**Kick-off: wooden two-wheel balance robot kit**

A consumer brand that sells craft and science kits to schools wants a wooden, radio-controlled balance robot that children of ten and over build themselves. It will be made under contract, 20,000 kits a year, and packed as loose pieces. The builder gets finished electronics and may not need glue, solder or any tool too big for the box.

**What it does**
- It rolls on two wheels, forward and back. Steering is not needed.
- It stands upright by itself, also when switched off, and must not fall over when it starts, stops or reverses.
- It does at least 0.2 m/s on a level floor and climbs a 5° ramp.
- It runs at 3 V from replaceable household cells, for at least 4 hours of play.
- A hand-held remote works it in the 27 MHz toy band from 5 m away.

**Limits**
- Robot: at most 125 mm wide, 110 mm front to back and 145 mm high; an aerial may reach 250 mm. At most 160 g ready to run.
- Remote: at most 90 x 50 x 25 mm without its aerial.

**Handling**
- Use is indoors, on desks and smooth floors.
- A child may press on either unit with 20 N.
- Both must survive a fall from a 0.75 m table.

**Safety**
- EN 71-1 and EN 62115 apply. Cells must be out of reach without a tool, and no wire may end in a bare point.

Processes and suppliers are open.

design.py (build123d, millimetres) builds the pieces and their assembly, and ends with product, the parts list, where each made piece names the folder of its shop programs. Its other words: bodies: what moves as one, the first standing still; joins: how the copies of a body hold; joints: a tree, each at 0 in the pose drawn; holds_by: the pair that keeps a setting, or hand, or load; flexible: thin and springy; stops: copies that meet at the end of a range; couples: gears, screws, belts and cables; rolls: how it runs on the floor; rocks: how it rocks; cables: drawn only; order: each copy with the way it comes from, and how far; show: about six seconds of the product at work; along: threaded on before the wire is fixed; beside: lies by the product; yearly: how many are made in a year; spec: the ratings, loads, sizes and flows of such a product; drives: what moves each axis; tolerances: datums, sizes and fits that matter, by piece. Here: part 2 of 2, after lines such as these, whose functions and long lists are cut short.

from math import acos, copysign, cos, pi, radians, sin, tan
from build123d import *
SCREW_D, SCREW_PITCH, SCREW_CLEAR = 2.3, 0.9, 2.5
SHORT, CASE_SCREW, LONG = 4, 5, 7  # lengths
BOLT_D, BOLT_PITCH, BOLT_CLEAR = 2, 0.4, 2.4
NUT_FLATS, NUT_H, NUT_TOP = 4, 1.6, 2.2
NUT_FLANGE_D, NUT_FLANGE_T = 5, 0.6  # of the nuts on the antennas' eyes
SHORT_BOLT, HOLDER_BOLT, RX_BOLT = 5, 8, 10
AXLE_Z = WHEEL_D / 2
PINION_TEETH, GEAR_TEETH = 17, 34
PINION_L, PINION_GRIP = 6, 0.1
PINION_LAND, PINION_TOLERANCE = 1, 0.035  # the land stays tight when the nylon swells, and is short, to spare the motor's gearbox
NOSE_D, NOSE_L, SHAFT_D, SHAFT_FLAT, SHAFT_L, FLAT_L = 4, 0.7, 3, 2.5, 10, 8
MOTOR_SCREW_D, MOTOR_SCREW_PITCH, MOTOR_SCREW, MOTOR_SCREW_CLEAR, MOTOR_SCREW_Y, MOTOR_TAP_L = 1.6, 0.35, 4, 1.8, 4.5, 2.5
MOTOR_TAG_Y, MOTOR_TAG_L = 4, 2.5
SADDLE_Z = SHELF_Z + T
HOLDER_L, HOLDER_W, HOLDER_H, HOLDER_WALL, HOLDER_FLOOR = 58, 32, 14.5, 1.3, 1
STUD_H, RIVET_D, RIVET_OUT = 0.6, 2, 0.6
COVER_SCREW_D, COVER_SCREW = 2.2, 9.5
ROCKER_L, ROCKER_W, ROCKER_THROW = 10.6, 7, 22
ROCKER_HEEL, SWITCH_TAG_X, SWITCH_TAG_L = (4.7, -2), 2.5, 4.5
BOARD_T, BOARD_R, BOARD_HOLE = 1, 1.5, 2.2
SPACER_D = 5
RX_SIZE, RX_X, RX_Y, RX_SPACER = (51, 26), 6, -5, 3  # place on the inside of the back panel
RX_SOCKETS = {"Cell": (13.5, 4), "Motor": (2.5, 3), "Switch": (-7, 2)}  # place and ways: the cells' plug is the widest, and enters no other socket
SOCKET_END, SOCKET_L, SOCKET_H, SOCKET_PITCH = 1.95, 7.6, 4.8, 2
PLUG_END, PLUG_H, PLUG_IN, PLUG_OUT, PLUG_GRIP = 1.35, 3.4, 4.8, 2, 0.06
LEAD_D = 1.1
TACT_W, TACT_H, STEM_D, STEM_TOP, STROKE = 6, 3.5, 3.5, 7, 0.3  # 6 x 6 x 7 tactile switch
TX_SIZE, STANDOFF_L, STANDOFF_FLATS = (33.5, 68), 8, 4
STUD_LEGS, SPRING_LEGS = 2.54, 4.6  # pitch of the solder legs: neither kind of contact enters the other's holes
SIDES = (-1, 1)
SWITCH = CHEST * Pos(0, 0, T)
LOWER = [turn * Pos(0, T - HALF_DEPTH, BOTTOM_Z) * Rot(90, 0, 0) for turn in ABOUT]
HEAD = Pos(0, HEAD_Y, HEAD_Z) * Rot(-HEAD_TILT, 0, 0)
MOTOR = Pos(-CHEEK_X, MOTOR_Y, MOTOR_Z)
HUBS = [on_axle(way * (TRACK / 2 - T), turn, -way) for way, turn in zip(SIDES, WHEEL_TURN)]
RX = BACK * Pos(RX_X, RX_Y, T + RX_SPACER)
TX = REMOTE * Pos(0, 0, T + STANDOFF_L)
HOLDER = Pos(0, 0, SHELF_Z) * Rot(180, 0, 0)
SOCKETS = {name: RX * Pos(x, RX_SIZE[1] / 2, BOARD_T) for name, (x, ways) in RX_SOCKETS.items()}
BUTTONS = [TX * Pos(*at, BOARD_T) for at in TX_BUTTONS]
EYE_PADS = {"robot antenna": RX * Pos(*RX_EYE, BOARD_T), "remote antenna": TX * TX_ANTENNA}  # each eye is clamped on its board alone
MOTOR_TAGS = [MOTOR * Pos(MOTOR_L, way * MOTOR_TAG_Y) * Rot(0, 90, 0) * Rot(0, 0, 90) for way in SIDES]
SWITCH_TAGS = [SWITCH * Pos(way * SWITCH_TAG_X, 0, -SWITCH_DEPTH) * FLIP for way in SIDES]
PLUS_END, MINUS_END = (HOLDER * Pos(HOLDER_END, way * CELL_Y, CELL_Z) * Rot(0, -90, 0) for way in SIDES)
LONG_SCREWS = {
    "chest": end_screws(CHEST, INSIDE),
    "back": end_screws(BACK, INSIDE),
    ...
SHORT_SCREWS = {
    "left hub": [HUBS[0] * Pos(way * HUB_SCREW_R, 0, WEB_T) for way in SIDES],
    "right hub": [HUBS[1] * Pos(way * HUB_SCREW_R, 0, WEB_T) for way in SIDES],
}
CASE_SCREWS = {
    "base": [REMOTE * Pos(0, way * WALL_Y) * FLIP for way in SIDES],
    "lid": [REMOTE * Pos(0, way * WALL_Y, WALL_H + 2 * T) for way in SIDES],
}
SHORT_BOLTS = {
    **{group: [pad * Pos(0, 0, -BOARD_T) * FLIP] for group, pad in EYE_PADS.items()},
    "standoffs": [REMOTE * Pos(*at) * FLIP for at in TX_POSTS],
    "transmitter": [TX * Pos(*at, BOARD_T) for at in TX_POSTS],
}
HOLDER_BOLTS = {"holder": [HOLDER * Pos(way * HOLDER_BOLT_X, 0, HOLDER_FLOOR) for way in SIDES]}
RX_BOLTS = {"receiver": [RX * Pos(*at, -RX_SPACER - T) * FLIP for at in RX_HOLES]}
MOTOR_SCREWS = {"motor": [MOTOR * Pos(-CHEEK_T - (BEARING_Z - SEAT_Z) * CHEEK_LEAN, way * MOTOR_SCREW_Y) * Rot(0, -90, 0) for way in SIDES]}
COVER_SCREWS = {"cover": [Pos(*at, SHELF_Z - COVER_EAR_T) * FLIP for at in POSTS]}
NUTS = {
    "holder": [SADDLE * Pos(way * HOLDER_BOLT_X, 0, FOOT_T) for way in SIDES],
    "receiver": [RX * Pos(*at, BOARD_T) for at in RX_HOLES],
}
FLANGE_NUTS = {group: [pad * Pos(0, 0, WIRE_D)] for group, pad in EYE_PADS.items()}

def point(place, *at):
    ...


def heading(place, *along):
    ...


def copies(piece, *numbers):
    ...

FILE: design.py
def put(names, place=Location(), way=(0, 0, 1), travel=15):
    return {"put": names if isinstance(names, list) else [names], "from": heading(place, *way), "travel": travel}


FASTENERS = {"Long screw": LONG_SCREWS, "Short screw": SHORT_SCREWS, "Case screw": CASE_SCREWS, "Cover screw": COVER_SCREWS, "Motor screw": MOTOR_SCREWS,
             "Short bolt": SHORT_BOLTS, "Holder bolt": HOLDER_BOLTS, "Receiver bolt": RX_BOLTS, "Lock nut": NUTS, "Flange nut": FLANGE_NUTS}


def screws_of(group, pieces=FASTENERS):
    """Name and place of each screw, bolt and nut of a group."""
    found = []
    for piece in pieces:
        members = [(owner, place) for owner, spots in FASTENERS[piece].items() for place in spots]
        found += [(f"{piece}-{n}", place) for n, (owner, place) in enumerate(members, 1) if owner == group]
    return found


def drive(*groups, pieces=FASTENERS):
    return [put(name, place, travel=RX_BOLT + 2) for group in groups for name, place in screws_of(group, pieces)]


def plywood(name):
    return {"folder": name.lower().replace(" ", "_"), "material": "plywood", "finish": "maple"}


def tapping_screw(length):
    thread = {"male": True, "d": SCREW_D, "pitch": -SCREW_PITCH, "from": [0, 0, 0], "to": [0, 0, -length]}
    return {"bought": f"flanged pan head tapping screw PWA {SCREW_D}x{length}, cross recess", "material": "steel", "finish": "zinc steel", "threads": [thread]}


def tapped(d, pitch, start, end):
    return {"male": False, "d": d, "pitch": pitch, "from": start, "to": end}


def eye_steps(n, group):
    """Clamps an antenna's eye on its board."""
    return [*drive(group, pieces=["Short bolt"]), put(f"Antenna-{n}", EYE_PADS[group]), *drive(group, pieces=["Flange nut"])]


def lead(colour, *stations):
    """A 26 AWG lead through stations of (place, point, direction)."""
    return {"d": LEAD_D, "finish": f"{colour} plastic", "through": [["body", point(place, *at), heading(place, *way)] for place, at, way in stations]}


def to_plug(name, pin):
    """The crown of the bow in which a lead comes down to an outer way of its plug, and its end there."""
    x = pin * (RX_SOCKETS[name][1] - 1) * SOCKET_PITCH / 2
    return (SOCKETS[name], (x, PLUG_OUT + 6, SOCKET_H / 2 + 5), (0, 0, -1)), (SOCKETS[name], (x, PLUG_OUT, SOCKET_H / 2), (0, -1, 0))


WORLD = Location()
RIVET_FACE = (0, 0, -HOLDER_WALL - RIVET_OUT - LEAD_D / 2)
MOTOR_UNIT = "DC gear motor N20, 100:1, 3 V, 110 rpm, 0.04 A idle, 50 mN m and 0.34 A stalled, with leads"
SWITCH_UNIT = "rocker switch KCD11, 3 A, snap-in, with leads"
HOLDER_UNIT = "battery holder 2 x AA, with contact springs and leads"
TACT_UNIT = "tactile switch 6 x 6 x 7, 50 mA, with its own return spring"
HOLDER_COPIES = ["Cell holder-1", "Plus contact-1", "Minus contact-1", "Link contact-1"]
CONTACT_COPIES = [*copies("Stud contact", 1, 2), *copies("Spring contact", 1, 2)]
PLATES = ["Wheel", "Body side", "Body top", "Chest panel", "Back panel", "Lower panel", "Shelf", "Neck plate", "Head side", "Head floor", "Head top",
          "Face plate", "Remote base", "Remote lid", "Remote side", "Remote near end", "Remote far end"]
REMOTE_COPIES = [
    "Remote base-1", "Remote lid-1", "Remote near end-1", "Remote far end-1", "Transmitter-1", "Antenna-2", *CONTACT_COPIES,
    *[name for piece in ("Remote cell", "Standoff", "Remote side", "Tactile switch", "Switch stem", "Button cap") for name in copies(piece, 1, 2)],
    *[name for group in ("base", "lid", "standoffs", "transmitter", "remote antenna") for name, _ in screws_of(group)],
]
BUTTON_NAMES = ("forward", "reverse")

product = {
    "name": "Radio-controlled plywood",
    "yearly": 20000,
    "pieces": {
        **{name: plywood(name) for name in PLATES},
        "Hub": {"folder": "hub", "material": "acetal (POM)", "finish": "white plastic"},
        "Gear": {"folder": "gear", "material": "acetal (POM)", "finish": "white plastic"},
        "Pinion": {"folder": "pinion", "material": "PA6", "finish": "white plastic"},
        "Collar": {"folder": "collar", "material": "HDPE", "finish": "#ff8a2a plastic"},
        "Motor saddle": {"folder": "motor_saddle", "material": "acetal (POM)", "finish": "black plastic"},
        "Cell cover": {"folder": "cell_cover", "material": "PP", "finish": "black plastic"},
        "Button cap": {"folder": "button_cap", "material": "HDPE", "finish": "#f04a22 plastic"},
        "Axle": {"folder": "axle", "material": "bolt steel 23MnB4", "finish": "nickel"},
        "Antenna": {"folder": "antenna", "material": "stainless steel 304", "finish": "stainless steel", "flexible": True},
        "Receiver": {"folder": "receiver", "material": "FR4"},
        "Transmitter": {"folder": "transmitter", "material": "FR4"},
        "Motor": {"bought": MOTOR_UNIT, "material": "steel", "finish": "zinc steel", "grams": 8.5,
                  "threads": [tapped(MOTOR_SCREW_D, MOTOR_SCREW_PITCH, [0, way * MOTOR_SCREW_Y, 0], [MOTOR_TAP_L, way * MOTOR_SCREW_Y, 0]) for way in SIDES]},
        "Motor cap": {"bought": MOTOR_UNIT, "material": "PA6", "finish": "black plastic"},
        "Motor shaft": {"bought": MOTOR_UNIT, "material": "steel", "finish": "steel"},
        "Motor tag": {"bought": MOTOR_UNIT, "material": "brass", "finish": "brass"},
        "Rocker switch": {"bought": SWITCH_UNIT, "material": "PA6", "finish": "black plastic", "grams": 1.5},
        "Rocker": {"bought": SWITCH_UNIT, "material": "PA6", "finish": "#e8381f plastic", "grams": 0.4},
        "Switch tag": {"bought": SWITCH_UNIT, "material": "brass", "finish": "brass"},
        "Cell holder": {"bought": HOLDER_UNIT, "material": "PP", "finish": "black plastic", "grams": 6},
        **{name: {"bought": HOLDER_UNIT, "material": "steel", "finish": "nickel"} for name in ("Plus contact", "Minus contact", "Link contact")},
        "Cell": {"bought": "CELL AA", "grams": 23},
        "Remote cell": {"bought": "CELL AAA", "grams": 11.5},
        "Stud contact": {"bought": f"AAA battery contact, plus, with stud and two solder legs {STUD_LEGS} apart", "material": "steel", "finish": "nickel"},
        "Spring contact": {"bought": f"AAA battery contact, minus, with conical spring and two solder legs {SPRING_LEGS} apart", "material": "steel", "finish": "nickel"},
        "Tactile switch": {"bought": TACT_UNIT, "material": "PA6", "finish": "black plastic", "grams": 0.25},
        "Switch stem": {"bought": TACT_UNIT, "material": "PA6", "finish": "black plastic", "grams": 0.05},
        **{f"{name} socket": {"bought": f"JST PH socket S{ways}B-PH-K, 2 A", "material": "PA6", "finish": "white plastic", "grams": ways / 10}
           for name, (x, ways) in RX_SOCKETS.items()},
        **{f"{name} plug": {"bought": f"JST PH plug PHR-{ways}, 2 A, crimped to its leads", "material": "PA6", "finish": "white plastic", "grams": ways / 20}
           for name, (x, ways) in RX_SOCKETS.items()},
        "Short spacer": {"bought": f"nylon spacer {SPACER_D} x {BOARD_HOLE} x {RX_SPACER}", "material": "PA6", "finish": "white plastic"},
        "Standoff": {"bought": f"hexagon standoff M{BOLT_D} x {STANDOFF_L}, tapped through", "material": "brass", "finish": "brass",
                     "threads": [tapped(BOLT_D, BOLT_PITCH, [0, 0, 0], [0, 0, STANDOFF_L])]},
        "Short screw": tapping_screw(SHORT),
        "Case screw": tapping_screw(CASE_SCREW),
        "Long screw": tapping_screw(LONG),
        "Cover screw": {"bought": f"TAPPING {COVER_SCREW_D}x{COVER_SCREW}"},
        "Motor screw": {"bought": f"ISO7045 M{MOTOR_SCREW_D}x{MOTOR_SCREW}"},
        **{name: {"bought": f"ISO7045 M{BOLT_D}x{length}"}
           for name, length in (("Short bolt", SHORT_BOLT), ("Holder bolt", HOLDER_BOLT), ("Receiver bolt", RX_BOLT))},
        "Lock nut": {"bought": f"ISO10511 M{BOLT_D}"},
        "Flange nut": {"bought": f"flanged nylon-insert nut M{BOLT_D}", "material": "steel", "finish": "zinc steel",
                       "threads": [tapped(BOLT_D, BOLT_PITCH, [0, 0, 0], [0, 0, NUT_FLANGE_T + NUT_TOP])]},
    },
    "bodies": {
        "body": ["Body side-1"],
        "wheels": ["Axle-1", "Gear-1", *copies("Collar", 1, 2), *copies("Hub", 1, 2), *copies("Wheel", 1, 2),
                   *[name for group in ("left hub", "right hub") for name, _ in screws_of(group)]],
        "rotor": ["Motor shaft-1", "Pinion-1"],
        "rocker": ["Rocker-1"],
        **{f"{name} button": [f"Switch stem-{n}", f"Button cap-{n}"] for n, name in enumerate(BUTTON_NAMES, 1)},
    },
    "joins": [
        *[[name, "Axle-1", "press"] for name in ("Gear-1", *copies("Collar", 1, 2), *copies("Hub", 1, 2))],
        ["Pinion-1", "Motor shaft-1", "press"],
        ["Rocker switch-1", "Chest panel-1", "snap"],
        *[[wall, "Remote base-1", "press"] for wall in ("Remote near end-1", "Remote far end-1", *copies("Remote side", 1, 2))],
        *[[name, "Cell holder-1", "snap"] for name in copies("Cell", 1, 2)],
        *[[f"{name} socket-1", "Receiver-1", "solder"] for name in SOCKETS],
        *[[f"{name} plug-1", f"{name} socket-1", "press"] for name in SOCKETS],  # a friction lock that a finger pulls out
        *[[name, "Transmitter-1", "solder"] for name in CONTACT_COPIES],
        *[[f"Tactile switch-{n}", "Transmitter-1", "solder"] for n in (1, 2)],
        *[[f"Button cap-{n}", f"Switch stem-{n}", "press"] for n in (1, 2)],
    ],
    "joints": [
        {"name": "axle", "type": "hinge", "on": "body", "moves": "wheels", "at": [0, 0, AXLE_Z], "axis": [1, 0, 0]},
        {"name": "motor", "type": "hinge", "on": "body", "moves": "rotor", "at": point(MOTOR), "axis": [1, 0, 0]},
        {"name": "power", "type": "hinge", "on": "body", "moves": "rocker", "at": point(SWITCH), "axis": heading(SWITCH, 0, 1, 0),
         "range": [0, ROCKER_THROW], "holds_by": ["Rocker-1", "Rocker switch-1"]},
        *[{"name": name, "type": "slide", "on": "body", "moves": f"{name} button", "at": point(place), "axis": heading(place, 0, 0, -1),
           "range": [0, STROKE], "holds_by": [f"Switch stem-{n}", f"Tactile switch-{n}"]} for n, (name, place) in enumerate(zip(BUTTON_NAMES, BUTTONS), 1)],
    ],
    "stops": [
        *[{"joint": "power", "at": at, "between": ["Rocker-1", "Rocker switch-1"]} for at in (0, ROCKER_THROW)],
        *[{"joint": name, "at": at, "between": [f"Switch stem-{n}", f"Tactile switch-{n}"]} for n, name in enumerate(BUTTON_NAMES, 1) for at in (0, STROKE)],
    ],
    "couples": [{"follows": "motor", "drive": "axle", "ratio": -GEAR_TEETH / PINION_TEETH, "between": ["Pinion-1", "Gear-1"]}],
    # The gear motor gives 12 mN m running, and 45 stalled behind cells, fuse and bridge; the stage doubles it and passes 90 %. It runs at the full 3 V:
    # 55 rpm at the axle, 0.27 m/s. The body rights itself with up to 14.5 mN m, which is all the pull that there is. It is geared so slow that a start
    # or a stop swings the body about 40 degrees, and a sudden reversal 80, short of the floor. If the wheels are held, the body swings over.
    "drives": [{"joint": "axle", "by": ["Motor-1", "Motor shaft-1"], "rated": 0.021, "peak": 0.08, "speed": 330, "brake": False}],
    "rolls": {"along": [0, -1, 0], "wheels": [["axle", "Wheel-1"], ["axle", "Wheel-2"]], "driven_by": "axle"},
    # There are no runners: the body swings on the axle. The whip meets the floor at these angles, and bends until the head lands at -119 and 115
    "rocks": {"axis": [1, 0, 0], "centre": [0, 0, AXLE_Z], "range": [-103.5, 108.5]},
    "beside": REMOTE_COPIES,
    # Robot, 3 V from Cell-1 and Cell-2, 0.06 A running and 0.3 A stalled: holder > Cell plug-1 > 0.5 A resettable fuse > Switch plug-1 > rocker > Switch plug-1 >
    #   transistor that blocks reversed cells > radio, RX-2B decoder and four-transistor bridge (3 A) > Motor plug-1 > motor.
    #   The rocker is the stop: it cuts everything. With no signal the bridge shorts the motor. The antenna's eye is bolted on its pad.
    # Remote, 3 V from Remote cell-1 and Remote cell-2, about 12 mA while a button is held: contacts on the board > 0.2 A resettable fuse > diode >
    #   TX-2B encoder, which either button wakes > crystal oscillator and keyed amplifier > antenna. It has no leads.
    # There is no brake, encoder or sensor on the axle, and no lead crosses a joint.
    "cables": [
        *[lead(colour, (end, RIVET_FACE, (-1, 0, 0)), (WORLD, (30.2, 2.5 * pin, SADDLE_Z), (0, -0.2 * pin - 0.1, 1)),
               (WORLD, (27 + pin, pin - 6, AXLE_Z), (-0.25, 0, 1)), *to_plug("Cell", pin))
          for colour, end, pin in (("red", PLUS_END, 1), ("black", MINUS_END, -1))],
        *[lead(colour, (tag, (0, 0, MOTOR_TAG_L), (0, 0, 1)), (WORLD, (12 + pin, pin - 6, AXLE_Z), (0, -0.1, 1)), *to_plug("Motor", pin))
          for colour, tag, pin in zip(("yellow", "blue"), MOTOR_TAGS, SIDES)],
        *[lead("red", (tag, (0, 1.4, SWITCH_TAG_L - 1.5), (0, 1, 0)), *to_plug("Switch", pin)) for tag, pin in zip(SWITCH_TAGS, SIDES)],
    ],
    "order": [
        {"group": "axle", "steps": [{"put": ["Axle-1"]}, put("Gear-1", way=(-1, 0, 0), travel=30)]},
        {"group": "shelf", "steps": [
            {"put": ["Shelf-1"]}, put("Motor saddle-1"), put(HOLDER_COPIES, HOLDER), *drive("holder"),
            {"put": ["Motor-1", "Motor cap-1", "Motor shaft-1", *copies("Motor tag", 1, 2)], "path": [[SHAFT_L + 1, 0, 0], [0, 0, 30]]},
            *drive("motor"), put("Pinion-1", way=(-1, 0, 0)), put("@axle", way=(-1, 0, 0), travel=90)]},
        {"group": "chest", "steps": [{"put": ["Chest panel-1"]}, put(["Rocker switch-1", "Rocker-1", *copies("Switch tag", 1, 2)], SWITCH, travel=20)]},
        {"group": "receiver", "steps": [{"put": ["Receiver-1"]}, put([f"{name} socket-1" for name in SOCKETS], RX), *eye_steps(1, "robot antenna")]},
        {"group": "back", "steps": [
            {"put": ["Back panel-1"]}, *drive("receiver", pieces=["Receiver bolt"]), put(copies("Short spacer", 1, 2), RX),
            put("@receiver", RX), *drive("receiver", pieces=["Lock nut"])]},
        {"group": "head", "steps": [
            {"put": ["Body top-1"]}, put(copies("Neck plate", 1, 2)), *drive("neck foot"), put("Head floor-1", HEAD), *drive("neck crown"),
            put("Head side-1", way=(-1, 0, 0)), put("Face plate-1", way=(1, 0, 0), travel=45), put("Head top-1", way=(1, 0, 0), travel=45),
            put("Head side-2", way=(1, 0, 0)), *drive("head floor", "head top")]},
        *[{"group": f"{side} wheel", "steps": [{"put": [f"Wheel-{n}"]}, put(f"Hub-{n}", HUBS[n - 1]), *drive(f"{side} hub")]}
          for n, side in enumerate(("left", "right"), 1)],
        {"put": ["@shelf"]},
        put("Body side-1", way=(-1, 0, 0), travel=30), put("@chest", way=(1, 0, 0)), put("@back", way=(1, 0, 0)),
        put("Body side-2", way=(1, 0, 0), travel=30), *drive("chest", "back"),
        *[put(f"Lower panel-{n}", place) for n, place in enumerate(LOWER, 1)], *drive("shelf"),
        put([f"{name} plug-1" for name in SOCKETS], RX, (0, 1, 0), 20),
        put("@head", travel=135), *drive("top"),
        put("Collar-1", way=(-1, 0, 0), travel=25), put("Collar-2", way=(1, 0, 0), travel=25),
        put("@left wheel", way=(-1, 0, 0)), put("@right wheel", way=(1, 0, 0)),
        put(copies("Cell", 1, 2), HOLDER, travel=20), put("Cell cover-1", HOLDER, travel=20), *drive("cover"),
        {"group": "transmitter", "steps": [
            {"put": ["Transmitter-1"]}, put(CONTACT_COPIES, TX, (0, 0, -1)),
            *[put([f"Tactile switch-{n}", f"Switch stem-{n}"], TX) for n in (1, 2)], *eye_steps(2, "remote antenna")]},
        {"group": "remote", "steps": [
            {"put": ["Remote base-1"]}, put(copies("Standoff", 1, 2), TX), *drive("standoffs"),
            put(copies("Remote side", 1, 2), TX), put(["Remote near end-1", "Remote far end-1"], TX), *drive("base"),
            put("@transmitter", TX), *drive("transmitter"), put(copies("Remote cell", 1, 2), TX),
            put(copies("Button cap", 1, 2), TX), put("Remote lid-1", TX), *drive("lid")]},
        put("@remote", travel=30),
    ],
    "show": [
        {"move": {"power": ROCKER_THROW}, "seconds": 0.5},
        {"move": {"reverse": STROKE}, "seconds": 0.2},
        {"move": {"axle": -60, "rock": 18}, "seconds": 0.6},
        {"move": {"axle": -300, "rock": 4}, "seconds": 1.3},
        {"move": {"reverse": 0, "forward": STROKE, "rock": -22}, "seconds": 0.6},
        {"move": {"axle": 0, "rock": -4}, "seconds": 1.6},
        {"move": {"forward": 0, "rock": 12}, "seconds": 0.5},
        {"move": {"rock": -6}, "seconds": 0.4},
        {"move": {"rock": 0}, "seconds": 0.3},
    ],
    "tolerances": {"Pinion": {"features": [{"at": [0, (PINION_GRIP - SHAFT_D) / 2, PINION_LAND / 2], "size": [-PINION_TOLERANCE, PINION_TOLERANCE]}]}},
    "spec": {
        "grams": 130,
        "volts": 3,
        "loads": [{"joint": "axle", "newton_metres": 0.015}],  # about the body's greatest righting moment; beyond it the body swings over
    },
}
